Subject: A 3.5-inch freestyle quadcopter of our own

Hello,

We run a web shop and a flying school for FPV pilots. We want our own ready-to-fly 3.5-inch freestyle quadcopter with digital video, able to find its way home by satellite when the radio link drops. We expect to sell about 3,000 a year.

Our pilots fly six-cell lithium packs (22.2 V, 25.2 V full, about 200 g, XT60 plug) and plug them in with up to 40 N. Many add an action camera of up to 130 g on the usual two-finger M5 mount. Pack and camera must stay put at 10 g. The machine should take 900 W lasting. With both aboard and a full pack, we want thrust of at least four times the take-off weight. It should weigh 275 g without pack and action camera.

The video kit is settled. The camera is 20 mm wide, with two M2 threads a side, 16 mm apart. The air unit is 33.5 x 33.5 x 13 mm, with four M2 threads on a 25.5 mm square. Pilots must be able to set the camera by hand anywhere from 15 to 35 degrees up. A USB-C plug with a 12.35 x 6.5 mm overmould must fit without opening anything.

It travels without its pack, but with propellers and antennas fitted, in a case pocket of 215 x 250 x 80 mm.

Students crash. A knock of 80 N up or down at any motor must not leave anything bent. Crash damage to the frame must be cheap to mend with hand tools, without soldering.

The maker is a machining, moulding and electronics shop. It cannot cut carbon-fibre laminate, and its moulds take no angled slides. We are aiming at a works cost of 300 dollars complete, with at most 90 of that in parts the shop makes itself, moulds included over two years.

Regards,
Head of product

## Design

**What the case pocket and the crashes ask**

I start with weight. The target is 275 g, plus a 200 g pack and a 130 g camera. My summed parts list comes to about 308 g, so I size for 638 g, or 6.3 N. Four times that is 25 N, or 6.3 N a rotor. At 10 g the pack pushes with 20 N and the action camera with 13 N. The harshest structural case is the 80 N knock at a motor.

The propellers sweep 91.4 mm. A square layout at the pocket's 215 mm limit puts the motors 61.8 mm each side of centre. The blade tips then pass 0.6 mm from the camera's guard. I use a rectangle instead: motors 100 mm apart fore and aft and 134 mm across. The discs clear each other by 8.6 mm and the body by about 3 mm, and the swept outline is 191 x 225 mm.

The pack could hang below, but the feet would have to be longer than the pack is thick, and the height would go well past 80 mm. It goes on top, on a 2 mm pad that stands higher than the 1.3 mm screw heads beside it.

I could stack the air unit on the flight electronics. That raises the roof about 8 mm and takes the antenna tips from 72 mm to the 80 mm limit. So the boards sit forward and the air unit behind, in one bay 22 mm high. The battery leads (4.4 mm) pass over the 13 mm air unit with room left.

**Arms that come off one at a time**

A one-piece frame plate has fewer joints, but one bent arm scraps it. I use four arms, clamped between a 2 mm lower plate and a 2 mm deck. Each has two M2 screws, driven from below into press nuts in the deck. The roots butt against a central key with 0.05 mm play, so they cannot rock. The front arms stand nearly square to the body and the rear ones sweep forward to the same key. The space under the rear deck stays free for the receiver.

Carbon laminate is out. Phenolic laminate is light, but it has about a tenth of aluminium's stiffness. A rear arm of 7075-T6, 8.2 x 4 mm, bends 0.24 mm under 7.5 N at 67 mm; in phenolic that would be over 2 mm. At 80 N the section through the outer screw hole sees 80 x 71 / 16 = 355 MPa, against a yield of about 500. The plates' lugs are closer to the limit, at up to 460 MPa if an arm bears wholly on their edges. So the arms, lower plate and deck are all 7075-T6, routed and black anodised. One arm serves left and right, turned over, which halves the part numbers. The top plate and key carry little and are phenolic.

**Thrust, torque and the rotor**

I buy a wound 2006 stator of 2,550 rpm a volt, with magnets and 683 bearings. The shop turns the base, bell, steel ring and shaft. At 42,000 rpm a propeller lifts about 5.5 N and takes 0.045 N m. On a full pack it should reach 49,000 rpm, and lift grows with the square of speed: 5.5 x (49/42)² = 7.5 N, at 0.061 N m. The motor peaks at 0.08 N m. At 3.7 mN m an ampere the propeller needs about 16.5 A, and each speed controller channel carries 40 A.

The lasting rating is lower: 10 A and 0.037 N m a motor. The 900 W asked for take more: the propellers then turn at about 41,000 rpm, and each motor needs about 0.043 N m, or nearly 12 A.

The propeller sits on a 1.5 mm pilot with two M2 screws 5 mm apart. These screws have a dry nylon patch, because liquid thread lock cracks polycarbonate. If the shop moulded it, the outer blade would have to be 1.2 mm thick for the mould to fill, and that would make it heavy. About 0.65 g at 23 mm radius would pull 390 N at 49,000 rpm. Even with a root 2.9 mm thick that runs into the hub in a 0.8 mm blend, the mean stress would be about 16 MPa, and I estimate 48 MPa at the rim of a spare hub hole, against a yield of 60. But 60 / 48 is only 1.25, too little for a part that can throw a blade at a student. So I buy propellers proven at 60,000 rpm, where the pull is (60/49)² = 1.5 times as high. Their thrust has to be measured.

**Camera, satellite module and soft parts**

Two 4 mm aluminium cheeks guard the camera, and each holds a silicone damper in a window. The lower screws are the pivot and the upper ones run in an arc slot. Its ends stop the tilt at 12 and 40 degrees. Tightening squeezes the silicone 0.4 mm, and friction has to hold 16 g at 10 g on a lever of about 9 mm, some 14 N mm.

The satellite module needs clear sky, so it lies on the nose of the top plate under a TPU hood. The hood is one piece with the action camera's three prongs.

Printing would need no moulds for the TPU parts. But at 3,000 machines there are 12,000 feet a year, and machine time would eat the cost aim. I mould them. The tail mount's two leaning antenna sockets would need angled slides, so they are drilled after moulding. Side panels are PC-ABS with a 1.3 mm wall. Their eyes slip over the standoffs; the middle ones locate and the others are 0.4 mm longer.

Plugging in the pack pushes on the XT60's flange. That flange sits on the two rear standoffs, which are 2 mm shorter to take it, so each carries 20 N.

**Boards and wiring**

The speed controller and flight controller float on silicone grommets on four long screws, 20 mm square. A 470 µF capacitor is wired across the battery pads. Three leads run on top of each arm under a polycarbonate sleeve and rise inside the side panel to their pads. A small board lies across the lower plate behind the camera. It carries the USB-C port, whose mouth stands just proud of the left panel, and a buzzer that faces down. The rails from USB and from the 5 V converter each pass a diode. There is no switch or fuse; pulling the XT60 isolates everything.

**Building and mending it**

The lower plate, film, stack screws, key and deck go together first, with the stack nuts slack. The arms slide in, get their screws, and the nuts are tightened. Motors and feet follow, then the speed controller, soldered from above while nothing covers its pads. The flight controller, air unit, panels, camera cage, tail and top plate close it up. The top plate already carries the battery pad, and the strap is slipped round both from the tail. Propellers go on last, after the motor test.

In each motor the lower bearing goes in after the rotor. A tubular anvil can then back the upper inner ring, and no pressing force crosses the balls.

To change an arm, the owner lifts the sleeve off its tape, removes the four motor and foot screws and the two arm screws, and slides the arm out. The leads stay soldered.

**Check against the brief**

- Mass 275 g: missed, about 308 g estimated. Aluminium in place of carbon costs roughly 30 g of that: 25 cm³, each 1.2 g heavier. Would you accept this, or pay for bought carbon plates and arms, which would leave about 278 g but must still be checked against the 80 N knock? The stronger stators below will add to either figure, so 275 g is missed both ways.
- Pocket 215 x 250 x 80 mm: met, at 191 x 225 x 72 mm.
- Thrust four times take-off weight: to be tested. 4 x 7.5 / 6.3 gives 4.8.
- 900 W lasting: missed by the motors' rating. Each would draw nearly 12 A, against a lasting 10 A. I must buy stators rated for 13 A lasting, a good tenth above the estimated 43 / 3.7 = 11.6 A; they will probably be heavier, and bell and ring may have to grow. In the same copper, 13 A would give off (13/10)² = 1.7 times the heat of 10 A, so I have to work out how much larger stator, bell and ring must be.
- Pack and action camera at 10 g: to be tested. The TPU prongs will flex, and the pack relies on the grip of a strap round the top plate. A falling pack can hurt someone, so I don't leave the strap to the pilot: a non-slip one, 15 mm wide, comes with every machine, at 4 g and a little more cost.
- Plugging in at 40 N: to be tested. The standoffs pass the load to the deck's tail, 60 mm behind the last arm screws, and the tail will spring.
- Camera 15 to 35 degrees: met, with 12 to 40. Its grip in a crash is to be tested.
- Video kit: met. The cage takes the 20 mm camera with its threads 16 mm apart, and the 22 mm bay takes the 33.5 x 33.5 x 13 mm air unit on its 25.5 mm square.
- Finding its way home: to be tested, by cutting the radio link in flight. Satellite module, barometer and inertial sensor are aboard, but no compass, so I must choose flight software that takes its heading from the satellite track.
- USB-C plug: met only for overmoulds up to about 17 mm long. The front arm is 24 mm from the port's mouth, and the plug needs some 6.5 mm of that to slide in. For longer ones the port must move forward. How long are your plugs?
- 80 N knock: to be tested. The arms have margin, the plates' lugs little.
- Frame mended without soldering: to be tested. One arm can be changed alone, but a tight new one may need the stack nuts slackened, and those lie under the boards. Changing a bent plate has to be tried too: motors and speed controller must come off together, still soldered.
- Cost: not costed. Before release I must price the whole against 300 dollars, our own parts with their moulds against 90, and the spare arms and plates. Moulded soft parts, one arm for both sides, and bought stators and speed controller serve it.

I accept some weak spots. The feet keep the chin screws only 0.4 mm off the ground. At the ends of their tolerances, the bell's ring and shaft may lose their press fit and hold by retaining compound alone. A loose bell would fly off with its propeller, so this one I don't accept: the shop must measure each shaft and ring and pair it with a bell that it grips, and a pull test has to show that the grip holds. Propellers are wearing parts.

The stronger stators are not in the model that follows. They must be settled before it goes on sale.

design.py (build123d, millimetres) builds the pieces and their assembly, and ends with product, the parts list, where each made piece names the folder of its shop programs. Its other words: bodies: what moves as one, the first standing still; joins: how the copies of a body hold; joints: a tree, each at 0 in the pose drawn; holds_by: the pair that keeps a setting, or hand, or load; stops: copies that meet at the end of a range; cables: drawn only; order: each copy with the way it comes from, and how far; show: about six seconds of the product at work; carries: the load of its use; yearly: how many are made in a year; spec: the ratings, loads, sizes and flows of such a product; drives: what moves each axis; tools: tool points with their payload; balances: it walks, flies, swims or balances. Part 1 of 2:

FILE: design.py
"""3.5-inch freestyle FPV quadcopter. The nose points to -x, the left side to -y."""
import math
from functools import cache

from build123d import *


# ---- Levels, from the underside of the lower plate ----
SKID = 3.5                                  # the feet reach this far below it
PLATE, ARM, BAY = 2, 4, 22
EDGE_BREAK = 0.3
ARM_Z = PLATE
DECK_Z = ARM_Z + ARM
BAY_Z = DECK_Z + PLATE
TOP_Z = BAY_Z + BAY
ROOF_Z = TOP_Z + PLATE

# ---- Screws ----
M2, M2_PITCH, M2_CLEAR = 2, 0.4, 2.2
NUT_H = 1.6
PRESS_NUT_D, PRESS_NUT_FLANGE_D, PRESS_NUT_H, PRESS_NUT_SHANK = 3.2, 4.5, 1, 1.8

# ---- Arms: x runs outboard from the motor ----
MOTOR_X, MOTOR_Y = 50, 67
MOTOR_PCD = 12                              # four M2 on a 12 mm circle, the 2006 motor's standard face
ARM_HALF, ROOT_R, SHAFT_RELIEF = 4.1, 3.6, 5
FRONT_ARM = {"x": -MOTOR_X, "angle": 106, "screws": [(-51, 0), (-60.5, 3.3)], "sleeve": -33.5}  # roots
REAR_ARM = {"x": MOTOR_X, "angle": 41, "screws": [(-71, 0), (-87, 4.8)], "sleeve": -46}
ARM_HEAD = [(20, 0, 2.8), (5.5, 7.7, 2.5), (0, 6.4, 2), (-5, 7.8, 3), (-13, ARM_HALF, 12)]
TIP_WINDOW = [(7.6, 3.2), (13.6, 0)]
SLEEVE_L, SLEEVE_W, SLEEVE_H, SLEEVE_WALL = 21, 7.4, 3, 1
LEAD_D, LEAD_PITCH = 1.5, 1.6
BOOT_FROM, BOOT_TO, BOOT_WALL = -21.5, -10.5, 0.4
FOOT_T, GUARD_WALL, GUARD_FROM, GUARD_PLAY = 2.2, 1.6, 6.5, 0.15
SPACER_D, SPACER_L = 3.2, 2                 # the foot's screws tighten on these, not on its sole

# ---- Frame: halves of symmetric outlines, (x, y) or (x, y, corner radius) ----
STANDOFF_D, STANDOFF_THREAD = 3.5, 5
FRONT_POST, MID_POST, REAR_POST = (-44, 12), (4, 12), (56, 10.3)
STACK_X, STACK_PITCH = -20, 20              # 20 x 20 mm mini stack
AIR_X, AIR_PITCH, AIR_W, AIR_H = 28, 25.5, 33.5, 13
LOWER_NOSE = [(-84.6, 5.5), (-81, 8.5), (-81, 15.5), (-62, 15.5), (-60.5, 14.9), (-45, 14.9, 6)]
LOWER_TAIL = [(1, 18.4, 3), (4.5, 9, 3)]
LOWER_WINDOWS = [[(-77, 3), (-74, 7.5), (-67, 7.5), (-64, 3)], [(-27, 3), (-24, 6), (-16, 6), (-13, 3)], [(-5.5, 4), (-4, 6.5), (0, 6.5), (0, 4)]]
DECK_NOSE = [(-47.2, 15, 3), (-42, 17, 4)]
DECK_TAIL = [(2.5, 18.4, 2), (4.5, 15.8, 3), (7, 15.8, 2), (10.5, 18.7), (17.8, 18.7), (21, 16), (35, 16), (39, 18.7), (45.5, 18.7), (48.5, 15.7), (59, 13.8, 2)]
DECK_WINDOWS = [[(-27, 3), (-24, 6), (-16, 6), (-13, 3)], [(-5, 4), (-3, 7), (0.5, 7), (0.5, 4)], [(43, 3), (45, 7), (51, 7), (51, 3)]]
RECEIVER_WAY, WAY_L, WAY_W = (9, 8.5), 6.5, 3.4  # passes a four-way JST SH plug
TOP_OUTLINE = [(-64, 6), (-59.6, 9.5), (-59.6, 15.8), (-41, 15.6), (-37, 13.2), (-16.5, 13.2), (-15, 13.8), (-4, 13.8), (-1, 15.2), (8, 15.2),
               (9.5, 13.5), (47.5, 12.6), (52, 14.2), (58, 13.8), (62, 9)]
KEY_FROM, KEY_TO, KEY_HALF, KEY_PLAY = -36.5, -7.2, 12.8, 0.05
PAD_T = 2                                   # higher than the screw heads beside it
PAD_OUTLINE = [(-38.3, 0.6), (-30.3, 10.1), (-20, 9.5), (-10, 9.7), (-0.5, 10.9), (3.5, 8.8), (42.5, 6.6), (47.3, 1)]
PAD_SLOTS = [[(-27.7, 0), (-26, 1.6), (-3.5, 1.6), (0, 0)], [(12.2, 0), (15, 2.5), (38.3, 1.2), (39.6, 0)]]
STRAP_X, STRAP_W, STRAP_T, STRAP_HALF = 20, 15, 1, 14.5  # wide enough inside to slip over the top plate's tail

# ---- Camera cage: side outlines (x, z) ----
CHEEK_Y, CHEEK_T = 13.5, 4
# The window's two keys end in square shoulders, so that the damper cannot roll out at its open back.
CHEEK_WINDOW = [(-63.3, 6.7, 0.5), (-67.2, 6.7, 0.4), (-67.2, 5), (-73.8, 5), (-75.5, 7.6), (-83.4, 8.2), (-76, 26.2), (-69.5, 26.2), (-67.2, 27.9), (-60.5, 27.9),
                (-60.5, 26.2, 0.4), (-54.6, 26.2, 0.5)]
CHEEK_OUTLINE = [(-78.4, 30, 0), (-89.9, 9.8, 9), (-84.2, 0.3, 0.5), (-81.3, 0.3, 0.3), (-81.3, 2, 0), (-62.2, 2, 0.3), *CHEEK_WINDOW,
                 (-53, 30, 0.3), (-59.8, 30, 0), (-59.8, 32, 0.3), (-63.5, 32, 0.5), (-67, 30)]
CHEEK_RELIEFS, RELIEF_D = [(-80.6, 1.3), (-59.1, 30.7)], 2.2  # corners in which the plates' edges sit
CHEEK_BEVEL = [(-75.8, 33), (-86.6, 10.5, 12), (-81.2, -2.5)]  # where the 45 degree bevel meets the outer face
CHEEK_TOP_SCREWS, CHEEK_FOOT_SCREWS = (-74, -56.5), (-78.5, -65.3)
DAMPER_FLANGE = [(-76.8, 27.4), (-68, 29.2), (-55.6, 29.2), (-55.6, 26.1), (-56.4, 19.5), (-60.1, 16.4), (-63.6, 10.5), (-63.6, 3.7), (-75.6, 3.7), (-75.6, 7.8),
                 (-80, 11.2), (-81.8, 14.6)]  # behind the cheek
DAMPER_RELIEF = [(-77.4, 25.3), (-70.2, 25.3), (-68.4, 27), (-77.4, 27)]
DAMPER_FIT = 0.2                            # plug and flange are so much larger than their room
DAMPER_EYE = [(-77.3, 22.5, 2.5), (-70.5, 22.8, 3), (-67, 18.3, 2), (-72, 15, 3), (-73.5, 11.8, 1.5), (-77.5, 13.3, 1.5)]
DAMPER_FACE, DAMPER_SEAT, DAMPER_SQUEEZE = 15, 12.4, 0.4
PIVOT_X, PIVOT_Z, CAMERA_PITCH = -70.2, 8.4, 16
TILT, TILT_LOW, TILT_HIGH = 26, 12, 40    # the ends of the dampers' slots
CAMERA_W, CAMERA_BACK, CAMERA_FRONT, LENS_FRONT, LENS_H, GLASS_D = 20, 6.5, 7, 16, 22, 15
GLASS_DEPTH, PUPIL_D = 3.5, 5
CHIN_T, CHIN_LIP = 1.8, 2
CHIN_OUTLINE = [(-86.8, 6.6), (-84.6, 9.3), (-85.6, 12), (-83, 15.8), (-76.2, 15.8), (-76.2, 10), (-79, 7)]

# ---- Action camera mount and satellite hood ----
FLANGE_T, FLANGE_HALF, FLANGE_END = 2, 15.7, -41
FLANGE_STEP = [(-77.4, 30), (-67, 30), (-63.5, 32)]
HOOD_SIDE = [(-77.2, 31), (-74.2, 36.2), (-72, 37.8), (-58, 38.2), (-55, 38.2), (-55, 33), (-64, 33), (-67.3, 31)]  # its underside lies within the flange
HOOD_SECTION = [(11, 30), (10.9, 34), (10.4, 36.6), (8.8, 38.2)]
HOOD_ARCH = [(10.4, 29), (9, 32.5), (6.5, 34.6)]
HOOD_GROOVES, GROOVE_DEPTH = [(0, 2.6, 3.6), (6.2, 3, 2.2), (-6.2, 3, 2.2)], 0.7  # y, width in front, width behind
CLEVIS_X, CLEVIS_Z, CLEVIS_HOLE = -50.7, 42, 5.2  # action camera standard: 3 mm fingers of R7.5, M5 bolt
CLEVIS_HALF, CLEVIS_GAP, CLEVIS_MID, FINGER_R = 8.5, 3.2, 3, 7.6
PRONG = [(9.2, -8.5), (5.2, 3.2), (3, 5)]   # from the bolt
PRONG_FOOT, PRONG_FOOT_L = [(10.8, 33), (10.6, 34.4), (8.3, 37.6)], 11.2  # the outer prongs flare into the flange
NUT_SEAT_AF, NUT_SEAT_DEPTH, NUT_BOSS = 8, 2.7, 0.8
GPS_X, GPS_L, GPS_W, GPS_H = -62, 10, 16, 4.2
GPS_WAY = (-59.5, 0)                        # the end of a slot that is open to the nose

# ---- Side panel ----
PANEL_WALL, PANEL_RECESS = 1.3, 0.3
# Stations: x, then (y, z) of top, upper crease, lower crease, step and bottom.
PANEL_ROWS = [(-65, (15.4, 31), (15.5, 25.6), (15.5, 9.6), (15.4, 8.2), (15.4, 1)),
              (-54, (15.3, 31), (16.6, 25.4), (16.8, 10.4), (15.5, 8.2), (15.5, 1)),
              (-48, (15.6, 31), (17.6, 25), (17.7, 12.6), (15.6, 8.2), (15.6, 1)),
              (-38.5, (16, 31), (19.3, 24.4), (19.2, 16.3), (18.3, 15.2), (18.2, 1)),
              (-8, (16.4, 31), (18.8, 27), (19, 22.8), (18.2, 21.8), (18.2, 1)),
              (-1, (15.4, 31), (17.5, 28.2), (17.8, 24.3), (17.2, 23.3), (18.2, 1)),
              (2, (15.3, 31), (15.3, 28.3), (15.3, 24.3), (15.3, 23.3), (15.3, 1)),
              (6.5, (15.3, 31), (15.3, 26), (15.3, 20), (15.3, 19), (15.3, 1)),
              (14, (15.8, 31), (18.4, 23), (18.4, 20), (18.4, 19), (18.4, 1)),
              (47, (15.8, 31), (18.4, 25), (18.4, 20), (18.4, 19), (18.4, 1)),
              (53, (15.3, 31), (15.3, 26), (15.3, 20), (15.3, 19), (15.3, 1)),
              (61, (15.3, 31), (15.3, 26), (15.3, 20), (15.3, 19), (15.3, 1))]
PANEL_OUTLINE = [(-52.6, 30), (-40.6, 30), (-37.8, 27.6), (-8.5, 27.8), (-4, 30), (8.4, 30), (9.8, 27.4), (13, 27.4), (16.3, 25.2), (49.2, 26.8),
                 (52.2, 30), (56, 30), (56, 23), (58.9, 16.7), (58.7, 11.3), (53.2, 11.3), (47.5, 19.6), (18.1, 15.6), (16.3, 12.6), (11.5, 10),
                 (7, 9.2), (6.8, 8), (2, 8), (-1.2, 12.4, 2.5), (-5.6, 12.4, 1.5), (-7, 8), (-14.8, 8), (-15.6, 7), (-24.6, 7), (-25.4, 8), (-33, 8),
                 (-34.5, 12), (-39.5, 12.5), (-41.5, 10.4), (-47.5, 9.4), (-48, 7.3), (-58.5, 7.3), (-58.5, 2.2), (-61.6, 2.2), (-63, 6.3),
                 (-62, 9.8), (-59.8, 11), (-57.3, 15.5), (-54, 24), (-54.3, 25.4)]
POD_ROOT_Y, POD_Y = 16, 23.5
POD_ROOT = [(-39.5, 0.5), (-39.5, 14), (-31.5, 17.6), (-26, 21.6), (-14.6, 21.6), (-9.2, 17.6), (0.3, 15.6), (0.3, 0.5)]
POD_FACE = [(-32.8, 2), (-33.4, 13), (-29.6, 14.8), (-24.9, 17.8), (-15.7, 17.8), (-11, 14.8), (-6.9, 13), (-7.3, 2)]
POD_RECESS = [(-30.8, 9.4), (-31.2, 11.8), (-28.8, 13.2), (-24.4, 16.2), (-16.2, 16.2), (-11.8, 13.2), (-9.2, 11.8), (-9.6, 9.4)]
PANEL_RECESSES = [[(-51.6, 23), (-42, 22.6), (-42.4, 19.4), (-53, 18.8)],
                  [(-54, 17.2), (-42.8, 17.8), (-43.6, 15.8), (-50.3, 13.8), (-52.2, 11.8), (-56.4, 11)],
                  [(16.6, 16.8), (20.4, 21.2), (46.4, 24), (45.4, 22.6), (24, 19.3), (21.6, 17.2)],
                  *[[(-3, z), (-3, z + 1.1), (-0.3, z + 3.9), (-0.3, z + 2.8)] for z in (22.8, 25)]]
VENTS, VENT_W = [[(9, 22.4), (12.8, 20.3), (15, 20.6)], [(7.9, 18.4), (11.5, 16.2), (13.3, 16.4)], [(7.4, 14.6), (11.5, 12.3)]], 2.2
EYE_D, EYE_R, EYE_LEAD = 3.7, 3.1, 0.3
EYE_SLOT = 0.4                              # the middle standoff locates a panel; its other eyes are so much longer
PANEL_EYES = [(FRONT_POST, 26, 29.9), (FRONT_POST, 11.4, 14.4), (MID_POST, 26, 29.9), (MID_POST, 8.1, 12), (REAR_POST, 11.4, 14)]  # standoff, from z, to z

# ---- Tail ----
XT60_L, XT60_W, XT60_PINS, XT60_LOW, XT60_HIGH, XT60_FLANGE = 15.6, 8.2, 7.2, 21.5, 33, 2  # XT60 standard, on the XT60E1-M flange
# Stations: x, then (y, z) of top edge, widest line and bottom edge.
TAIL_ROWS = [(56.4, (12.6, 28), (13.6, 26), (13.4, 14.1)), (61, (11.6, 28), (13.6, 25.5), (12.8, 14.1)), (68.5, (8.5, 27.2), (11, 24.5), (8.5, 17.4)),
             (76, (3.6, 25.6), (5.2, 23.4), (4, 18)), (78.3, (2.4, 24.6), (3.4, 23.4), (2.6, 21.2))]
ANTENNA_FOOT, ANTENNA_BACK, ANTENNA_OUT = (67.2, 8, 26.3), 18.8, 18  # where it leaves the mount; its lean in degrees
SOCKET_GRIP = 0.3                           # by which the TPU sockets are smaller than what they hold
ANTENNA_D, ANTENNA_IN, ANTENNA_L, COAX_WAY, COAX_WAY_L = 3.2, 8, 43.5, 2.3, 7
ANTENNA_HEAD = [(2.7, 25), (2.9, 27.5), (5.7, 27.8), (7, 30.9), (6.7, 31), (6.7, 31.3), (7.1, 31.3), (6.5, 43), (6, 43.5)]  # radius, height; with the seam of its cap
SPARE_SOCKET, SPARE_POCKET = (68.2, 0, 28.6), (74.6, 21, 4.6, 3.2)  # x, floor, length, width
TAIL_CORING = (70.4, 25, 8.6, 2.2)          # from below
XT60_POCKET = (55, 16.7, 10.2, 17.4)        # x, floor, and the floor's length and width
SHUT_OFF = 3                                # draft of pocket and coring, where the mould's halves shut on each other
CLIP_T, CLIP_Y, CLIP_ARM = 3.3, 8.8, 2.4
CLIP_EYE, CLIP_EYE_D, DIPOLE_AT, DIPOLE_D, DIPOLE_L = (68.4, 9.1), 4.3, (72.6, 8.8), 2.2, 60
RECEIVER_L, RECEIVER_W, RECEIVER_H, COVER_WALL = 17, 11, 3, 1.2
COVER_EAR = [(15.5, 11), (17.5, 13.5), (17.5, 18.7), (10.5, 18.7), (7, 16)]  # a quarter of the cover's flange, which follows the deck

# ---- Motor 2006, from the top of the arm ----
BASE_H, LEG_R, BASE_HUB_D, SHOULDER_D, TUBE_D = 3.2, 2, 10.4, 10.4, 9
STATOR_D, STATOR_H, STATOR_Z, SLOTS = 20, 6, 5.3, 12
BEARING_BORE, BEARING_D, BEARING_W, BEARING_STEP = 3, 7, 3, 6  # 683, shielded
BEARING_Z, BEARING_SEAT, TUBE_TOP = (0.5, 6), BEARING_D - 0.01, 11.5
BELL_D, RING_BORE, RING_Z, RING_TOP, RING_PRESS = 25, 23.2, 4.7, 12.6, 0.03
POLES, MAGNET_T, MAGNET_ARC, BOND = 14, 1.35, 21, 0.03
MAGNET_TOP, MAGNET_SLOT = STATOR_Z + STATOR_H, MAGNET_ARC + 0.3  # the bell's skirt has a tooth between each two magnets
RIM_Z, RIM_R, WINDOW_R, HUB_D, SEAT_Z = 13.3, 11.7, 10.8, 9, 16.6
CROWN_Z, LEDGE_R, LEDGE_Z = 12.6, 9.6, 12.2  # the bell's underside, over the coils and beyond them
SPOKE_PAIRS, SPOKE_W, WINDOW_CORNER = 5, 0.9, 0.8
SPOKE = [(4, 0.9), (6.4, 2.1), (11.6, 1.4)]  # centre line of one spoke of a pair
# The shaft is pressed at its full size into a boss that hangs in the base's tube, below the propeller's screw holes
COLLAR_D, COLLAR_Z, BOSS_D, BOSS_Z = 4.2, BEARING_Z[1] + BEARING_W, 6, 9.5
HUB_BORE, HUB_BORE_TOP, HUB_PRESS, LEAD_IN = 3, 12.6, 0.015, 0.2
PROP_THREAD = 3.2                           # depth of the blind holes
PILOT_D, PILOT_H, PROP_PCD = 1.5, 3.5, 5    # T-mount standard
SHAFT_THREAD, SHIM_T = 3.4, 0.3
END_PLAY = 0.1                              # the washer seats on the shaft's end, not on the bearings
SHAFT_END = BEARING_Z[0] - END_PLAY

# ---- Propeller, bought, 3.5 inch with 3 inch pitch, from its seat; its blades are drawn as a stand-in ----
PROP_HUB_D, PROP_HUB_H, PROP_CHAMFER, PIN_DRAFT, BLADES = 11, 5, 0.6, 0.05, 3
ROOT_BLEND = 0.8                            # all round each blade's root
HUB_TOP = [(0, PROP_HUB_H), (6.6, PROP_HUB_H, 2.5), (11.6, 2 * PROP_HUB_H), (0, 2 * PROP_HUB_H)]  # the room over the hub, whose flat top sweeps up into the blades' backs
PROP_BORE = PILOT_D + 0.05                  # a close fit on the pilot
# Sections: x, leading edge (y, z), trailing edge (y, z), thickness. The root flares into the hub, and the blade's mass lies level with it.
BLADE_ROWS = [(3, (4.4, 2.9), (-4.2, 2.6), 3.3), (6, (4.6, 3.7), (-5.1, 2.1), 2.9), (10, (4.9, 5.1), (-6.8, 0.8), 1.9), (15, (5.4, 6), (-7.9, 0.4), 1.45), (22, (5.2, 6.2), (-7.7, 0.4), 1.25),
              (30, (3.7, 5.3), (-6.8, 1.2), 1.2), (38, (1.1, 4.4), (-6.8, 1.9), 1.2), (42.5, (-1, 3.7), (-7.4, 1.9), 1.2), (45, (-3, 3.2), (-7.9, 1.9), 1.2)]
BLADE_EDGE, BLADE_CAMBER = 0.42, 0.05       # shares of the thickness and of the chord
# Name, arm, side, propeller's angle, hand (1 turns anticlockwise seen from above).
ROTORS = [("front left", FRONT_ARM, -1, 0, 1), ("front right", FRONT_ARM, 1, -1, -1), ("rear right", REAR_ARM, 1, 181, 1), ("rear left", REAR_ARM, -1, 306, -1)]

# ---- Boards ----
BOARD_T, GROMMET_HOLE, GROMMET_D, GROMMET_SHORT, GROMMET_LONG = 1.6, 3.2, 4.4, 2, 2.8
GROMMET_H = GROMMET_SHORT + BOARD_T + GROMMET_LONG
GROMMET_Z = BAY_Z + NUT_H
ESC_Z = GROMMET_Z + GROMMET_SHORT
FC_Z = GROMMET_Z + GROMMET_H + GROMMET_LONG
ESC_OUTLINE = [(-20, 16), (17, 16), (17, 8.5), (21, 8.5)]
ESC_PADS = {-1: -3.5, 1: 6}                 # on top: the middle one of the three pads of a front and of a rear motor
ESC_PAD_PITCH, ESC_PAD_Y, BATTERY_PAD, PLUG_H = 3, 14.5, (18.2, 5.2), 2.9
# A front and a rear motor's leads rise inside the pod. Stations of the middle one: point, direction, and the step to the next lead.
LEAD_WAYS = {-1: [((-35.8, 19.7, 10.2), (0.6, -0.7, 0.4), (-1.1, -1, 0.7)), ((-30.7, 17.7, 12.6), (0.9, 0, 0.5), (-2.2, -0.8, 0.4))],
             1: [((-2.3, 19.2, 10.5), (-1, -0.3, 0), (-1.3, 1.2, -0.5)), ((-9.2, 18.2, 13), (-0.9, -0.3, 0.4), (-2.2, 1.2, -0.4))]}
BATTERY_LEAD_D = 4.4                        # 12 AWG in silicone
FC_W, PLUG_PITCH, WIRE_D = 30, 1, 0.6       # JST SH plugs
FC_PLUGS = {"speed controller": (-11.6, 0), "air unit": (11.6, 0), "USB board": (0, -11.9), "satellite module": (-4, 11.9), "receiver": (4, 11.9)}
USB_X, USB_MOUTH = -52.8, -15.8             # the mouth stands just proud of the panel, so that a plug's 12.35 x 6.5 overmould clears it
USB_SHELL, USB_BORE, USB_TONGUE = (8.94, 3.26, 7.35), (8.34, 2.56, 6.2), (6.69, 0.7, 4.45)  # USB Type-C receptacle: width, height, depth
USB_W, USB_L, USB_BOARD_T, FILM_T = 10.8, 29.4, 1, 0.2
USB_Z = ARM_Z + FILM_T
USB_HOLES = [(2.2, -3.5), (-2.2, 12)]       # one close behind the port, one at the far end
USB_LEGS, LEG_RELIEF = [(x, y) for x in (-4.3, 4.3) for y in (USB_MOUTH + 6.8, USB_MOUTH + 2.6)], 2.5
USB_PLUG_Y, BUZZER_Y = 1.7, 5.2
BUZZER_D, BUZZER_H, BUZZER_PINS = 9, 4.2, 4  # a low can, so that the belly lands on its screw heads
BUZZER_WINDOW = BUZZER_D + 0.6
CAPACITOR_AT, CAPACITOR_D, CAPACITOR_L = 6, 8, 14

UP = (Align.CENTER, Align.CENTER, Align.MIN)
DOWN = (Align.CENTER, Align.CENTER, Align.MAX)


def both(half):
    """The whole of an outline that is symmetric about its first axis."""
    return [*half, *[(x, -y, *r) for x, y, *r in reversed(half) if y]]


def upright(half):
    """The whole of an outline that is symmetric about its second axis."""
    return [*half, *[(-x, y) for x, y in reversed(half)]]


def pair(x, y):
    return [(x, y), (x, -y)]


def square(x, pitch):
    return [(x + i * pitch / 2, j * pitch / 2) for i in (-1, 1) for j in (-1, 1)]


def shape(points, radius=0.0):
    """A face through the points. Each corner is rounded by its own radius, or else by the given one, as far as its sides allow."""
    corners = []
    for before, here, after in zip(points[-1:] + points[:-1], points, points[1:] + points[:1]):
        p = Vector(here[:2])
        a, b = Vector(before[:2]) - p, Vector(after[:2]) - p
        half = math.radians(a.get_angle(b)) / 2
        run = min((here[2] if len(here) > 2 else radius) / math.tan(half), 0.48 * a.length, 0.48 * b.length)
        if run < 0.02:
            corners.append([p])
            continue
        a, b = a.normalized(), b.normalized()
        corners.append([p + a * run, p + (a + b).normalized() * run * (1 - math.sin(half)) / math.cos(half), p + b * run])
    edges = [Edge.make_three_point_arc(*c) for c in corners if len(c) == 3]
    edges += [Edge.make_line(c[-1], d[0]) for c, d in zip(corners, corners[1:] + corners[:1])]
    face = Face(Wire(edges))
    return face if face.normal_at().Z > 0 else -face


def side_plane(y):
    """Sketches read (x, z) on it, and extrusions run toward -y."""
    return Plane.XZ.offset(-y)


def arm_place(arm, side=1, z=0):
    return Location((arm["x"], side * MOTOR_Y, z), (0, 0, side * arm["angle"]))


def on_arm(arm, u, v, *radius):
    """A point of the right arm in the frame's plan."""
    p = (arm_place(arm) * Location((u, v))).position
    return (p.X, p.Y, *radius)


def lug(arm, reach, half, flare):
    """Where a plate reaches out along an arm, past its outer screw."""
    u = arm["screws"][0][0]
    return [on_arm(arm, u + reach - flare, half + 0.3, 6), on_arm(arm, u + reach, half, 2.5), on_arm(arm, u + reach, -half, 2.5), on_arm(arm, u + reach - flare, -half - 0.3, 6)]


ARM_SCREWS = [p for arm in (FRONT_ARM, REAR_ARM) for s in arm["screws"] for p in pair(*on_arm(arm, *s))]
STACK_SCREWS = square(STACK_X, STACK_PITCH)
AIR_SCREWS = square(AIR_X, AIR_PITCH)
LONG_POSTS = pair(*FRONT_POST) + pair(*MID_POST)
REAR_POSTS = pair(*REAR_POST)
CHEEK_FEET = [p for x in CHEEK_FOOT_SCREWS for p in pair(x, CHEEK_Y)]
USB_SCREWS = [(USB_X + x, y) for x, y in USB_HOLES]
MOTOR_SCREWS = square(0, MOTOR_PCD / math.sqrt(2))


# ---- Frame ----
def rim(builder, *ends):
    """The outer edges of a flat piece's lowest (0) or highest (-1) face."""
    return [edge for end in ends for edge in builder.faces().sort_by(Axis.Z)[end].outer_wire().edges()]


def make_lower_plate():
    with BuildPart() as plate:
        with BuildSketch():
            add(shape(both([*LOWER_NOSE, *lug(FRONT_ARM, 8.5, 4.8, 6)[1:], (-24, 16.5, 5), *lug(REAR_ARM, 4, 4.1, 9)[:3], *LOWER_TAIL]), 1.2))
            for window in LOWER_WINDOWS:
                add(shape(both(window), 1.5), mode=Mode.SUBTRACT)
            with Locations((USB_X, BUZZER_Y)):
                Circle(BUZZER_WINDOW / 2, mode=Mode.SUBTRACT)
        extrude(amount=PLATE)
        chamfer(rim(plate, -1), EDGE_BREAK)
        with Locations(*ARM_SCREWS, *STACK_SCREWS, *CHEEK_FEET, *USB_SCREWS):
            Hole(M2_CLEAR / 2)
        with Locations(*pair(*FRONT_POST)):  # for the key of the standoffs' screws
            Hole(M2_CLEAR / 2)
        with Locations((USB_X, 0)), Locations(*USB_LEGS):
            Hole(LEG_RELIEF / 2)
    return plate.part


def make_deck():
    with BuildPart() as deck:
        with BuildSketch():
            add(shape(both([*DECK_NOSE, *lug(FRONT_ARM, 3.2, 4.3, 4)[1:3], (-30.5, 17.5, 4), (-14, 17.5, 4), *lug(REAR_ARM, 3.8, 4.3, 4)[1:3], *DECK_TAIL]), 1.2))
            for window in DECK_WINDOWS:
                add(shape(both(window), 1.5), mode=Mode.SUBTRACT)
            with Locations(RECEIVER_WAY):
                RectangleRounded(WAY_W, WAY_L, 1.2, mode=Mode.SUBTRACT)
        extrude(amount=PLATE)
        chamfer(rim(deck, -1), EDGE_BREAK)
        with Locations(*STACK_SCREWS, *AIR_SCREWS, *LONG_POSTS, *REAR_POSTS):
            Hole(M2_CLEAR / 2)
        with Locations(*ARM_SCREWS):
            Hole(PRESS_NUT_D / 2)
    return deck.part


def xt60_section(play=0.0):
    """The plug's outline, with two corners cut off at its negative pole."""
    x, y = XT60_W / 2 + play, XT60_L / 2 + play
    return shape([(-x, y), (x, y), (x, 2.6 - y), (x - 2.6, -y), (2.6 - x, -y), (-x, 2.6 - y)], 1)


def make_top_plate():
    with BuildPart() as plate:
        with BuildSketch():
            add(shape([*both(TOP_OUTLINE), *both([(TOP_OUTLINE[0][0], -WAY_W / 2, 0.6), (GPS_WAY[0] + 1.5, -WAY_W / 2)])], 1.2))
            with Locations((REAR_POST[0], 0)):
                add(xt60_section(0.15), mode=Mode.SUBTRACT)
        extrude(amount=PLATE)
        chamfer(rim(plate, -1), EDGE_BREAK)
        with Locations(*LONG_POSTS, *REAR_POSTS, *pair(CHEEK_TOP_SCREWS[1], CHEEK_Y)):
            Hole(M2_CLEAR / 2)
    return plate.part


def arm_outline(arm):
    (outer, _), (u, v) = arm["screws"]
    root = [(outer - 2, ARM_HALF, 15), (u + 3, v + ROOT_R, 6), (u - ROOT_R, v + ROOT_R, 3), (u - ROOT_R, v - ROOT_R + 0.4, 3), (outer - 2, -ARM_HALF, 15)]
    return shape([*ARM_HEAD, *root, *[(x, -y, r) for x, y, r in ARM_HEAD[:0:-1]]])


def arm_of(arm):
    with BuildPart() as blade:
        extrude(arm_outline(arm), ARM)
        chamfer(rim(blade, 0, -1), EDGE_BREAK)
        extrude(shape(both(TIP_WINDOW), 1.1), ARM, mode=Mode.SUBTRACT)
        with Locations(*MOTOR_SCREWS, *arm["screws"]):
            Hole(M2_CLEAR / 2)
        Hole(SHAFT_RELIEF / 2)
    return blade.part


def make_front_arm():
    return arm_of(FRONT_ARM)


def make_rear_arm():
    return arm_of(REAR_ARM)


def make_arm_key():
    """The four roots butt against it, so that they cannot rock."""
    with BuildSketch() as sockets:
        for arm in (FRONT_ARM, REAR_ARM):
            add(arm_place(arm) * arm_outline(arm))
        offset(amount=KEY_PLAY)
        mirror(about=Plane.XZ)
    with BuildPart() as key:
        with BuildSketch() as plan:
            add(shape(both([(KEY_FROM, KEY_HALF), (KEY_TO, KEY_HALF)]), 2.5))
            add(sockets.sketch, mode=Mode.SUBTRACT)
            add(plan.faces().sort_by(SortBy.AREA)[-1], mode=Mode.REPLACE)
            offset(amount=-0.7)
            offset(amount=0.7)
            add(shape(both(LOWER_WINDOWS[1]), 2), mode=Mode.SUBTRACT)
        extrude(amount=ARM)
        with Locations(*STACK_SCREWS):
            Hole(M2_CLEAR / 2)
    return key.part


def standoff(length):
    with BuildPart() as post:
        Cylinder(STANDOFF_D / 2, length, align=UP)
        chamfer(post.edges().filter_by(GeomType.CIRCLE), 0.3)
        for end in (Plane.XY.offset(length), Plane(origin=(0, 0, 0), z_dir=(0, 0, -1))):
            with Locations(end):
                Hole(M2 / 2, STANDOFF_THREAD + 3 * M2_PITCH)
    return post.part


def make_standoff():
    return standoff(BAY)


def make_rear_standoff():
    return standoff(BAY - XT60_FLANGE)


def make_battery_pad():
    with BuildPart() as pad:
        with BuildSketch():
            add(shape(both(PAD_OUTLINE), 1))
            for slot in PAD_SLOTS:
                add(shape(both(slot), 0.8), mode=Mode.SUBTRACT)
        extrude(amount=PAD_T)
    return pad.part


def guard_plan(grow):
    with BuildSketch() as plan:
        add(shape(both([*ARM_HEAD[:2], (0, ARM_HEAD[1][1], 0)])))
        offset(amount=grow)
    return plan.face()


def make_foot():
    """A sole under the motor's two outer screws, a drafted guard round the arm's tip, a peg in its window, and a skid. z = 0 is the arm's underside."""
    outside, draft = GUARD_PLAY + GUARD_WALL, 0.08
    with BuildPart() as foot:
        loft([Pos(0, 0, -FOOT_T) * guard_plan(outside + draft), Pos(0, 0, ARM) * guard_plan(outside)], ruled=True)
        loft([guard_plan(GUARD_PLAY), Pos(0, 0, ARM + 1) * guard_plan(GUARD_PLAY + draft)], ruled=True, mode=Mode.SUBTRACT)
        split(bisect_by=Plane((GUARD_FROM, 0, 0), z_dir=(1, 0, -0.02)))
        extrude(Pos(0, 0, -FOOT_T) * shape(both([(1.6, 6.8, 1.5), (GUARD_FROM + 1, 7.2, 0)])), FOOT_T)
        loft([Pos(0, 0, -FOOT_T) * shape(both([(7, 6.2), (18, 1.7)]), 1), Pos(0, 0, -ARM_Z - SKID) * shape(both([(13.4, 2.8), (17.4, 1.3)]), 1)])
        extrude(offset(shape(both(TIP_WINDOW), 1.1), -GUARD_PLAY, mode=Mode.PRIVATE), ARM - EDGE_BREAK, taper=1)
        with Locations(*MOTOR_SCREWS[2:]):
            Hole(SPACER_D / 2 - 0.05)
        Hole(SHAFT_RELIEF / 2)
    return foot.part


def sleeve_section(wall=0.0):
    return shape([(SLEEVE_W / 2 - wall, 0, 0), (SLEEVE_W / 2 - wall - 0.15, SLEEVE_H - wall, 1.3 - wall), (wall + 0.15 - SLEEVE_W / 2, SLEEVE_H - wall, 1.3 - wall), (wall - SLEEVE_W / 2, 0, 0)])


def make_wire_sleeve():
    with BuildPart() as sleeve:
        with BuildSketch(Plane.YZ):
            add(sleeve_section())
            add(sleeve_section(SLEEVE_WALL), mode=Mode.SUBTRACT)
        extrude(amount=SLEEVE_L / 2, both=True)
    return sleeve.part


# ---- Camera cage ----
def cheek_outline():
    with BuildSketch() as outline:
        add(shape(CHEEK_OUTLINE, 1.1))
        with Locations(*CHEEK_RELIEFS):
            Circle(RELIEF_D / 2, mode=Mode.SUBTRACT)
    return outline.face()


def cheek(hand):
    """It lies flat, outer face up at z = 0; hand 1 is the left one."""
    bevel = shape([*CHEEK_BEVEL, (-45, CHEEK_BEVEL[-1][1]), (-45, CHEEK_BEVEL[0][1])])
    with BuildPart() as side:
        extrude(cheek_outline(), -CHEEK_T)
        loft([bevel, Pos(0, 0, -CHEEK_T) * offset(bevel, CHEEK_T, kind=Kind.INTERSECTION, mode=Mode.PRIVATE).face()], ruled=True, mode=Mode.INTERSECT)
        for screws, z, way in ((CHEEK_TOP_SCREWS, TOP_Z, 1), (CHEEK_FOOT_SCREWS, ARM_Z, -1)):
            with Locations(*[Plane((x, z, -CHEEK_T / 2), z_dir=(0, way, 0)) for x in screws]):
                Cylinder(M2 / 2, 6.5, align=DOWN, mode=Mode.SUBTRACT)
        if hand < 0:
            mirror(about=Plane.YZ, mode=Mode.REPLACE)
    return side.part


def make_left_cheek():
    return cheek(1)


def make_right_cheek():
    return cheek(-1)


def damper(hand):
    """It lies flat, its face toward the camera at z = 0; hand 1 is the left one."""
    seat, face = DAMPER_SEAT - CAMERA_W / 2, DAMPER_FACE - CAMERA_W / 2
    swing = Edge.make_circle(CAMERA_PITCH, Plane.XY.shift_origin((PIVOT_X, PIVOT_Z)), 90 - TILT_HIGH, 90 - TILT_LOW)
    with BuildPart() as insert:
        extrude(shape(DAMPER_FLANGE, 1), CHEEK_Y - CHEEK_T / 2 - CAMERA_W / 2 + DAMPER_FIT)
        with BuildSketch():
            add(shape([*CHEEK_WINDOW, (CHEEK_WINDOW[-1][0], CHEEK_WINDOW[0][1])], 1.1))
            offset(amount=DAMPER_FIT)
            add(shape(DAMPER_FLANGE, 1), mode=Mode.INTERSECT)
        extrude(amount=face)
        extrude(Pos(0, 0, face) * shape(DAMPER_RELIEF), -1, mode=Mode.SUBTRACT)
        extrude(shape(DAMPER_EYE), face, mode=Mode.SUBTRACT)
        for z, across, pivot in ((0, M2 + 0.1, M2 + 0.1), (seat, 4.8, 5.2)):
            with BuildSketch(Plane.XY.offset(z)):
                SlotArc(swing, across)
                with Locations((PIVOT_X, PIVOT_Z)):
                    Circle(pivot / 2)
            extrude(amount=face, mode=Mode.SUBTRACT)
        if hand < 0:
            mirror(about=Plane.YZ, mode=Mode.REPLACE)
    return insert.part


def make_left_damper():
    return damper(1)


def make_right_damper():
    return damper(-1)


def make_chin_guard():
    with BuildPart() as chin:
        extrude(shape(both(CHIN_OUTLINE), 0.8), -CHIN_T)
        with BuildSketch():
            add(shape(both([*CHIN_OUTLINE[:2], (-81.4, 10.9), (-81.4, 8.6), (-84.8, 5.6)])))
        extrude(amount=CHIN_LIP)
        with Locations(*pair(CHEEK_FOOT_SCREWS[0], CHEEK_Y)):
            Hole(M2_CLEAR / 2)
    return chin.part


def hood_rooms():
    """The arch over the camera's lens, and the satellite module's pocket."""
    return [extrude(Plane.YZ.offset(GPS_X) * shape(upright(HOOD_ARCH)), -20, mode=Mode.PRIVATE),
            Pos(GPS_X, 0, TOP_Z) * Box(GPS_L + 0.4, GPS_W + 0.4, PLATE + GPS_H + 0.1, align=UP, mode=Mode.PRIVATE)]


def clevis_bore(length):
    """The nut's seat and the bolt's hole, from length outside the boss."""
    face = side_plane(CLEVIS_HALF + NUT_BOSS + length) * Pos(CLEVIS_X, CLEVIS_Z)
    with BuildPart(mode=Mode.PRIVATE) as bore:
        with BuildSketch(face):
            RegularPolygon((NUT_SEAT_AF - SOCKET_GRIP) / 2, 6, major_radius=False)
        extrude(amount=length + NUT_SEAT_DEPTH)
        with BuildSketch(face):
            Circle(CLEVIS_HOLE / 2)
        extrude(amount=length + NUT_BOSS + 2 * CLEVIS_HALF)
    return bore.part


def make_action_mount():
    """Three prongs for an action camera, behind a ribbed hood over the satellite module."""
    under = [*FLANGE_STEP, (FLANGE_END, ROOF_Z)]
    with BuildPart() as mount:
        with BuildSketch(Plane.XZ):
            add(shape([*under, *[(x - 0.6 * (0 < k < 3), z + FLANGE_T) for k, (x, z) in reversed(list(enumerate(under)))]]))
        extrude(amount=FLANGE_HALF, both=True)
        with BuildSketch():
            add(shape(both([(FLANGE_STEP[0][0], FLANGE_HALF, 2), (-53.5, FLANGE_HALF), (-52.5, 14.4), (-48, 14.4), (-47, 15.2), (FLANGE_END, 15.2, 2)])))
        extrude(amount=CLEVIS_Z, mode=Mode.INTERSECT)
        add(extrude(Plane.XZ * shape(HOOD_SIDE), FLANGE_HALF, both=True, mode=Mode.PRIVATE)
            & extrude(Plane.YZ * shape(upright(HOOD_SECTION)), 100, both=True, mode=Mode.PRIVATE))
        for y, front, back in HOOD_GROOVES:
            ends = [(HOOD_SIDE[2][0] + 0.8, front, HOOD_SIDE[2][1]), (HOOD_SIDE[3][0], back, HOOD_SIDE[3][1])]
            loft([Plane.YZ.offset(x) * shape([(y + u, z + v) for u, v in upright([(w / 2 - GROOVE_DEPTH, -GROOVE_DEPTH), (w / 2 + 0.5, 0.5)])]) for x, w, z in ends], mode=Mode.SUBTRACT)
        with BuildSketch(Plane.XZ):
            with Locations((CLEVIS_X, CLEVIS_Z)):
                add(shape(upright(PRONG), 0.6))
        extrude(amount=CLEVIS_HALF, both=True)
        with BuildSketch(side_plane(CLEVIS_HALF + NUT_BOSS)):
            with Locations((CLEVIS_X, CLEVIS_Z)):
                add(shape(upright([(6.4, -8.5), (5.6, 1), (2.9, 5)])))
        extrude(amount=NUT_BOSS + 0.5)
        extrude(Plane.YZ.offset(HOOD_SIDE[3][0]) * shape(upright(PRONG_FOOT)), PRONG_FOOT_L)
        with Locations(*[(CLEVIS_X, y, CLEVIS_Z) for y in (-(CLEVIS_MID + CLEVIS_GAP) / 2, (CLEVIS_MID + CLEVIS_GAP) / 2)]):
            Cylinder(FINGER_R, CLEVIS_GAP, rotation=(90, 0, 0), mode=Mode.SUBTRACT)
            Box(2 * FINGER_R, CLEVIS_GAP, 2 * FINGER_R, align=(Align.MIN, Align.CENTER, Align.CENTER), mode=Mode.SUBTRACT)
        add([clevis_bore(1), *hood_rooms()], mode=Mode.SUBTRACT)
        with Locations((HOOD_SIDE[1][0] - 0.4, 0, TOP_Z)):
            Box(6, 2 * HOOD_ARCH[1][0], BAY, align=(Align.MAX, Align.CENTER, Align.MIN), mode=Mode.SUBTRACT)
        with Locations(*pair(*FRONT_POST), *[p for x in CHEEK_TOP_SCREWS for p in pair(x, CHEEK_Y)]):
            Cylinder(M2_CLEAR / 2, CLEVIS_Z, align=UP, mode=Mode.SUBTRACT)
    return mount.part


# ---- Side panels. All helpers give the right one's shapes; the mould opens along y ----
def panel_skin(depth=0.0):
    """All that lies inboard of the panel's outer face, sunk by depth."""
    return Solid.make_loft([Wire.make_polygon([*[(x, y - depth, z) for y, z in row], (x, 2, row[-1][1]), (x, 2, row[0][1])]) for x, *row in PANEL_ROWS], ruled=True)


def panel_pod(depth=0.0):
    """The bulge over the speed controller's pads, sunk by depth."""
    return Solid.make_loft([Wire.make_polygon([(x + math.copysign(0.45 * depth, STACK_X - x), y - depth, z - 0.3 * depth) for x, z in points])
                            for points, y in ((POD_ROOT, POD_ROOT_Y), (POD_FACE, POD_Y))], ruled=True)


def panel_prism(face):
    return Solid.extrude(side_plane(30) * face, (0, -26, 0))


@cache
def panel_outside():
    """The outer body, trimmed to the outline, with its vents and recesses."""
    with BuildSketch() as outline:
        add(shape(PANEL_OUTLINE, 0.5))
        for vent in VENTS:
            add(shape([*[(x + 0.3, z + VENT_W / 2) for x, z in vent], *[(x - 0.3, z - VENT_W / 2) for x, z in reversed(vent)]], 0.7), mode=Mode.SUBTRACT)
    with BuildPart() as outside:
        add(panel_skin())
        for recess in PANEL_RECESSES:
            add(panel_prism(shape(recess, 0.4)) - panel_skin(PANEL_RECESS), mode=Mode.SUBTRACT)
        add(panel_pod())
        extrude(side_plane(POD_Y) * shape(POD_RECESS, 0.4), PANEL_RECESS, mode=Mode.SUBTRACT)
        add(panel_prism(outline.face()), mode=Mode.INTERSECT)
    return outside.part

def panel_eye(post, low, high):
    """A drafted lug that reaches from the wall round a standoff."""
    x, y = post
    wall, half = PANEL_ROWS[-1][1][0] + 3, EYE_R + EYE_SLOT / 2 * (post != MID_POST)
    with BuildPart() as eye:
        with BuildSketch(Plane.XY.offset(low)):
            add(shape([(x - half - 0.1, wall, 0), (x - half + 0.2, y - EYE_R, 2.7), (x + half - 0.2, y - EYE_R, 2.7), (x + half + 0.1, wall, 0)]))
        extrude(amount=high - low)
        extrude(Plane.YZ * shape([(wall, low), (y - EYE_R - 1, low + 0.2), (y - EYE_R - 1, high - 0.2), (wall, high)]), 100, both=True, mode=Mode.INTERSECT)
    return eye.part


def eye_bore(post, low, high, beyond=0.0):
    """The hole of an eye, which may run on beyond its outer mouth. The lower eyes meet the standoffs first, and have a lead-in."""
    def section(z, grow=0.0):
        across = EYE_D + 2 * grow
        return Pos(*post, z) * (Circle(across / 2, mode=Mode.PRIVATE) if post == MID_POST else SlotOverall(across + EYE_SLOT, across, mode=Mode.PRIVATE)).face()

    if high > TOP_Z - 1:
        return Solid.extrude(section(low - 0.2), (0, 0, high - low + 0.4 + beyond))
    levels = [(low - 0.2 - beyond, EYE_LEAD), (low + 0.1, EYE_LEAD), (low + 0.7, 0), (high + 0.2, 0)]
    return Solid.make_loft([section(*level).outer_wire() for level in levels], ruled=True)


@cache
def panel_room():
    """What the mould's core fills behind the wall."""
    with BuildPart() as room:
        add([panel_skin(PANEL_WALL), panel_pod(PANEL_WALL)])
        add([panel_eye(*eye) & panel_prism(shape(PANEL_OUTLINE, 0.5)) for eye in PANEL_EYES], mode=Mode.SUBTRACT)
    return room.part


def panel(hand):
    bores = [eye_bore(*eye) for eye in PANEL_EYES]
    with BuildPart() as shell:
        add(panel_outside())
        add(panel_room(), mode=Mode.SUBTRACT)
        add(bores, mode=Mode.SUBTRACT)
        if hand > 0:
            mirror(about=Plane.XZ, mode=Mode.REPLACE)
    return shell.part


def make_left_panel():
    return panel(1)


def make_right_panel():
    return panel(-1)


# ---- Tail ----
def antenna_place(side):
    x, y, z = ANTENNA_FOOT
    return Location((x, side * y, z), (-side * ANTENNA_OUT, ANTENNA_BACK, 0))


SPARE_PLACE = Location(SPARE_SOCKET)  # upright, so that the mould draws it


def tail_slot(x, z, length, width, rise, draft=0):
    with BuildPart(mode=Mode.PRIVATE) as slot:
        with BuildSketch(Plane.XY.offset(z)):
            with Locations((x, 0)):
                SlotOverall(length, width, rotation=90)
        extrude(amount=rise, taper=-draft)
    return slot.part


def tail_coring():
    return tail_slot(*TAIL_CORING, -BAY / 2, SHUT_OFF)


def tail_pockets():
    """From above: room for the XT60, a lightening pocket, and a spare socket for an analogue antenna."""
    (x, floor, length, width), r = XT60_POCKET, (ANTENNA_D - SOCKET_GRIP) / 2
    with BuildPart(mode=Mode.PRIVATE) as pocket:
        with BuildSketch(Plane.XY.offset(floor)):
            with Locations((x, 0)):
                Rectangle(length, width)
        extrude(amount=BAY, taper=-SHUT_OFF)
    return [pocket.part, tail_slot(*SPARE_POCKET, BAY), SPARE_PLACE * Cone(r - 0.08, r + 0.08, 2 * ANTENNA_IN, mode=Mode.PRIVATE)]


def tail_blank():
    """As moulded: two eyes, the XT60's pocket, and the collars of the sockets."""
    low, high = TAIL_ROWS[0][3][1], TAIL_ROWS[0][1][1]
    with BuildPart() as tail:
        loft([Plane.YZ.offset(x) * shape(upright(row)) for x, *row in TAIL_ROWS], ruled=True)
        with Locations(*[(*p, low) for p in REAR_POSTS]):
            Cylinder(EYE_R, high - low, align=UP)
            Cylinder(EYE_D / 2, high - low, align=UP, mode=Mode.SUBTRACT)
        with Locations(SPARE_PLACE):
            Cone(3.8, 2.8, 4, align=DOWN)
        with Locations(*[antenna_place(side) * Pos(0, 0, 0.8) for side in (1, -1)]):
            Cylinder(ANTENNA_D / 2 + 1, 4, align=DOWN)
        add([*tail_pockets(), tail_coring()], mode=Mode.SUBTRACT)
    return tail.part


def make_tail_mount():
    """Two leaning sockets for the digital antennas, with a way for lead and plug."""
    with BuildPart() as tail:
        add(tail_blank())
        with Locations(antenna_place(1), antenna_place(-1)):
            Cylinder((ANTENNA_D - SOCKET_GRIP) / 2, 2 * ANTENNA_IN, mode=Mode.SUBTRACT)
            Cylinder(COAX_WAY / 2, ANTENNA_IN + COAX_WAY_L, align=DOWN, mode=Mode.SUBTRACT)
    return tail.part


def make_dipole_clip():
    x, y = REAR_POST
    eye_x, eye_z = CLIP_EYE
    with BuildPart() as clip:
        with BuildSketch(Plane.XY.offset(BAY_Z)):
            with Locations((x, 0)):
                RectangleRounded(6, 2 * y + 7, 0.8)
            with Locations(*REAR_POSTS):
                Circle(EYE_D / 2, mode=Mode.SUBTRACT)
        extrude(amount=CLIP_T)
        with BuildSketch(side_plane(CLIP_Y), side_plane(-CLIP_Y)):
            add(shape([(x + 2.5, BAY_Z, 0), (63.6, BAY_Z), (66.6, eye_z - 4.2), (70.4, eye_z - 4.2), (74.6, eye_z - 1.6), (74.6, eye_z + 1), (69.8, eye_z + 3.7),
                       (66.4, eye_z + 3.6), (63, BAY_Z + CLIP_T), (x + 2.5, BAY_Z + CLIP_T, 0)], 1.5))
            with Locations(CLIP_EYE):
                Circle(CLIP_EYE_D / 2, mode=Mode.SUBTRACT)
            with Locations(DIPOLE_AT):
                Circle((DIPOLE_D - SOCKET_GRIP) / 2, mode=Mode.SUBTRACT)
                add(shape(both([(0, 0.5), (1.2, 0.6), (2.4, 1.3)])), mode=Mode.SUBTRACT)  # mouth and lead-in
        extrude(amount=CLIP_ARM / 2, both=True)
    return clip.part


def cover_box(wall):
    """The receiver's pocket with 2 degrees of draft, grown by wall."""
    x, y = RECEIVER_L / 2 + 0.3 + wall, RECEIVER_W / 2 + 0.3 + wall
    with BuildPart(mode=Mode.PRIVATE) as box:
        loft([Pos(0, 0, z) * shape(both([(lean - x, y - lean), (x - lean, y - lean)]), 0.6 + wall) for z, lean in ((0, 0), (RECEIVER_H + 0.1 + wall, 0.12))])
        fillet(box.faces().sort_by(Axis.Z)[-1].edges(), 0.5 + wall)
    return box.part


def cover_ways():
    """Channels in the rim for the receiver's lead and its coax."""
    return extrude(Plane.YZ * shape(upright([(1.1, 0), (1, 1.7)])), AIR_PITCH / 2 + 4, both=True, mode=Mode.PRIVATE)


def make_receiver_cover():
    """It lies upside down: z = 0 meets the deck's underside."""
    with BuildPart() as cover:
        extrude(shape(both([*[(-x, y) for x, y in COVER_EAR], *reversed(COVER_EAR)]), 1.2), COVER_WALL)
        add(cover_box(COVER_WALL))
        extrude(Plane.YZ * shape(upright([(2.3, 0), (2.2, 1.7 + COVER_WALL)])), COVER_EAR[0][0], both=True)
        add([cover_box(0), cover_ways()], mode=Mode.SUBTRACT)
        with Locations(*square(0, AIR_PITCH)):
            Hole(M2_CLEAR / 2)
    return cover.part


# ---- Motor ----
def base_plan():
    with BuildSketch() as plan:
        Circle(BASE_HUB_D / 2)
        for angle in (45, -45):
            SlotCenterToCenter(MOTOR_PCD, 2 * LEG_R, rotation=angle)
        fillet([v for v in plan.vertices() if abs(math.hypot(v.X, v.Y) - BASE_HUB_D / 2) < 0.01 and v.Y], 1.6)
    return plan.face()


def make_motor_base():
    with BuildPart() as base:
        extrude(base_plan(), BASE_H)
        Cylinder(SHOULDER_D / 2, STATOR_Z, align=UP)
        Cylinder(TUBE_D / 2 - BOND, TUBE_TOP, align=UP)
        chamfer(base.edges().sort_by(Axis.Z)[-1], 0.3)
        Hole(BEARING_STEP / 2)
        Cylinder(BEARING_SEAT / 2, BEARING_Z[0] + BEARING_W, align=UP, mode=Mode.SUBTRACT)
        with Locations((0, 0, TUBE_TOP)):
            Hole(BEARING_SEAT / 2, TUBE_TOP - BEARING_Z[1])
        with Locations(*MOTOR_SCREWS):
            Cylinder(M2 / 2, BASE_H, align=UP, mode=Mode.SUBTRACT)
    return base.part


SKIRT_R = (RING_BORE + RING_PRESS) / 2
BELL_SKIRT = [(SKIRT_R - LEAD_IN / 2, BOSS_Z), (SKIRT_R, BOSS_Z + LEAD_IN), (SKIRT_R, RING_TOP), (BELL_D / 2, RING_TOP)]
BELL_CROWN = [(BELL_D / 2, RING_TOP + 0.3), (RIM_R, RIM_Z), (WINDOW_R, RIM_Z + 0.1), (HUB_D / 2, SEAT_Z - 1.2)]
BELL_BORE = [(HUB_BORE / 2 + LEAD_IN, BOSS_Z), (HUB_BORE / 2, BOSS_Z + LEAD_IN), (HUB_BORE / 2, HUB_BORE_TOP)]
BELL_HOLLOW = [(BOSS_D / 2, BOSS_Z), (BOSS_D / 2, CROWN_Z), (LEDGE_R, CROWN_Z), (LEDGE_R, LEDGE_Z), (WINDOW_R, LEDGE_Z), (WINDOW_R, BOSS_Z)]
PILOT_HOLE = PILOT_D + 0.1


def bell_windows():
    with BuildSketch() as spokes:
        with PolarLocations(0, SPOKE_PAIRS):
            for side in (1, -1):
                add(shape([*[(x, side * y + SPOKE_W / 2) for x, y in SPOKE], *[(x, side * y - SPOKE_W / 2) for x, y in reversed(SPOKE)]]))
    with BuildSketch() as windows:
        Circle(WINDOW_R - 0.05)
        Circle(HUB_D / 2 + 0.3, mode=Mode.SUBTRACT)
        add(spokes.sketch, mode=Mode.SUBTRACT)
        offset(amount=-WINDOW_CORNER)
        offset(amount=WINDOW_CORNER)
    return windows.sketch


def make_bell():
    """The finished rotor is balanced to grade G6.3 with dabs of putty between its magnets, which are not drawn"""
    with BuildPart() as bell:
        revolve(Plane.XZ * shape([*reversed(BELL_BORE), *BELL_HOLLOW, *BELL_SKIRT, *BELL_CROWN, (HUB_D / 2, SEAT_Z), (0, SEAT_Z), (0, HUB_BORE_TOP)]), Axis.Z)
        Hole(PILOT_HOLE / 2)
        extrude(bell_windows(), SEAT_Z, mode=Mode.SUBTRACT)
        slot = revolve(Plane.XZ * shape([(LEDGE_R, BOSS_Z), (BELL_D / 2, BOSS_Z), (BELL_D / 2, MAGNET_TOP), (LEDGE_R, MAGNET_TOP)]), Axis.Z, MAGNET_SLOT, mode=Mode.PRIVATE)
        with PolarLocations(0, POLES, (MAGNET_ARC - MAGNET_SLOT) / 2):
            add(slot, mode=Mode.SUBTRACT)
        with Locations(*[(*p, SEAT_Z) for p in pair(0, PROP_PCD / 2)]):
            Hole(M2 / 2, PROP_THREAD)
    return bell.part


def make_flux_ring():
    with BuildPart() as ring:
        with BuildSketch(Plane.XY.offset(RING_Z)):
            Circle(BELL_D / 2)
            Circle(RING_BORE / 2, mode=Mode.SUBTRACT)
        extrude(amount=RING_TOP - RING_Z)
        chamfer(ring.faces().sort_by(Axis.Z)[-1].inner_wires()[0].edges(), LEAD_IN)
    return ring.part


SHAFT_STEPS = [(BEARING_BORE, SHAFT_END, COLLAR_Z), (COLLAR_D, COLLAR_Z, BOSS_Z), (HUB_BORE + HUB_PRESS, BOSS_Z, HUB_BORE_TOP - 0.1), (PILOT_D, HUB_BORE_TOP - 0.1, SEAT_Z + PILOT_H)]


def make_motor_shaft():
    with BuildPart() as shaft:
        for d, low, high in SHAFT_STEPS:
            with Locations((0, 0, low)):
                Cylinder(d / 2, high - low, align=UP)
        rings = shaft.edges().filter_by(GeomType.CIRCLE).group_by(Axis.Z)
        chamfer([rings[0][0], rings[-2].sort_by(SortBy.RADIUS)[-1], rings[-1][0]], LEAD_IN)
        with Locations((0, 0, SHAFT_END)):
            Cylinder(M2 / 2, SHAFT_THREAD + 3 * M2_PITCH, align=UP, mode=Mode.SUBTRACT)
    return shaft.part


def make_stator_core():
    with BuildPart() as core:
        with BuildSketch(Plane.XY.offset(STATOR_Z)):
            Circle(STATOR_D / 2)
            Circle(STATOR_D / 2 - 0.7, mode=Mode.SUBTRACT)
            with PolarLocations(STATOR_D / 2, SLOTS, 180 / SLOTS):
                Rectangle(2, 1.2, mode=Mode.SUBTRACT)
            with PolarLocations(7.2, SLOTS):
                Rectangle(4.6, 1.5)
            Circle(TUBE_D / 2 + 1)
            Circle(TUBE_D / 2, mode=Mode.SUBTRACT)
        extrude(amount=STATOR_H)
    return core.part


def make_stator_winding():
    """Twelve coils, one round each tooth, and the ring of their cross-overs."""
    with BuildPart() as coil:
        with BuildSketch(Plane.YZ.offset(5.9)):
            RectangleRounded(3, STATOR_H + 2, 1.3)
            Rectangle(1.5, STATOR_H, mode=Mode.SUBTRACT)
        extrude(amount=3.1)
    with BuildPart() as winding:
        with Locations((0, 0, STATOR_Z + STATOR_H / 2)), PolarLocations(0, SLOTS):
            add(coil.part)
        with BuildSketch(Plane.XY.offset(STATOR_Z - 1.3)):
            Circle(7)
            Circle(6.2, mode=Mode.SUBTRACT)
        extrude(amount=0.8)
    return winding.part


def make_magnet():
    with BuildPart() as magnet:
        with BuildSketch(Plane.XZ):
            with Locations((RING_BORE / 2 - BOND, STATOR_Z)):
                Rectangle(MAGNET_T, STATOR_H, align=(Align.MAX, Align.MIN))
        revolve(axis=Axis.Z, revolution_arc=MAGNET_ARC)
    return magnet.part


def tube(outer, bore, length):
    with BuildPart() as ring:
        Cylinder(outer / 2, length, align=UP)
        Hole(bore / 2)
    return ring.part


def make_bearing_inner():
    return tube(4.3, BEARING_BORE, BEARING_W)


def make_bearing_outer():
    return tube(BEARING_D, 4.5, BEARING_W)


def make_shaft_washer():
    return tube(COLLAR_D, M2_CLEAR, SHIM_T)


def blade_line(row, lift):
    """Points from the leading to the trailing edge: lift is 1 on the back, -1 on the face, 0 on the camber line."""
    x, (y0, z0), (y1, z1), thick = row
    points = []
    for t in (0, 0.03, 0.12, 0.35, 0.65, 0.88, 0.97, 1):
        full = (2.6 * math.sqrt(t) * (1 - t)) ** 0.25
        points.append(Vector(x, y0 + (y1 - y0) * t, z0 + (z1 - z0) * t + BLADE_CAMBER * (y0 - y1) * 4 * t * (1 - t) + lift * thick * (BLADE_EDGE + (1 - BLADE_EDGE) * full) / 2))
    return points


def hub_pins():
    """The screws' holes and two spare ones."""
    with BuildPart(mode=Mode.PRIVATE) as pins:
        for d, spots in ((M2_CLEAR - 0.1, pair(0, PROP_PCD / 2)), (1.5, [(PROP_PCD / 2 + 0.7, 0), (-PROP_PCD / 2 - 0.7, 0)])):
            with Locations(*spots):
                Cone(d / 2 + PIN_DRAFT, d / 2, PROP_HUB_H, align=UP)
    return pins.part


def propeller(hand):
    sections = []
    for row in BLADE_ROWS:
        back, face = blade_line(row, 1), blade_line(row, -1)
        sections.append(Face(Wire([Edge.make_spline(back), Edge.make_line(back[-1], face[-1]), Edge.make_spline(face[::-1]), Edge.make_line(face[0], back[0])])))
    with BuildPart() as blade:
        loft(sections)
    with BuildPart() as prop:
        Cylinder(PROP_HUB_D / 2, 2 * PROP_HUB_H, align=UP, rotation=(0, 0, 180))
        with PolarLocations(0, BLADES):
            add(blade.part)
        fillet(prop.edges(Select.NEW), ROOT_BLEND)
        chamfer(prop.edges().sort_by(Axis.Z)[0], PROP_CHAMFER)
        revolve(Plane.XZ * shape(HUB_TOP), Axis.Z, mode=Mode.SUBTRACT)
        add(hub_pins(), mode=Mode.SUBTRACT)
        Hole(PROP_BORE / 2)
        if hand < 0:
            mirror(about=Plane.XZ, mode=Mode.REPLACE)
    return prop.part


def make_propeller_ccw():
    return propeller(1)


def make_propeller_cw():
    return propeller(-1)


# ---- Boards ----
def board(outline, thickness, holes, d):
    with BuildPart() as bare:
        extrude(outline, thickness)
        with Locations(*holes):
            Hole(d / 2)
    return bare.part
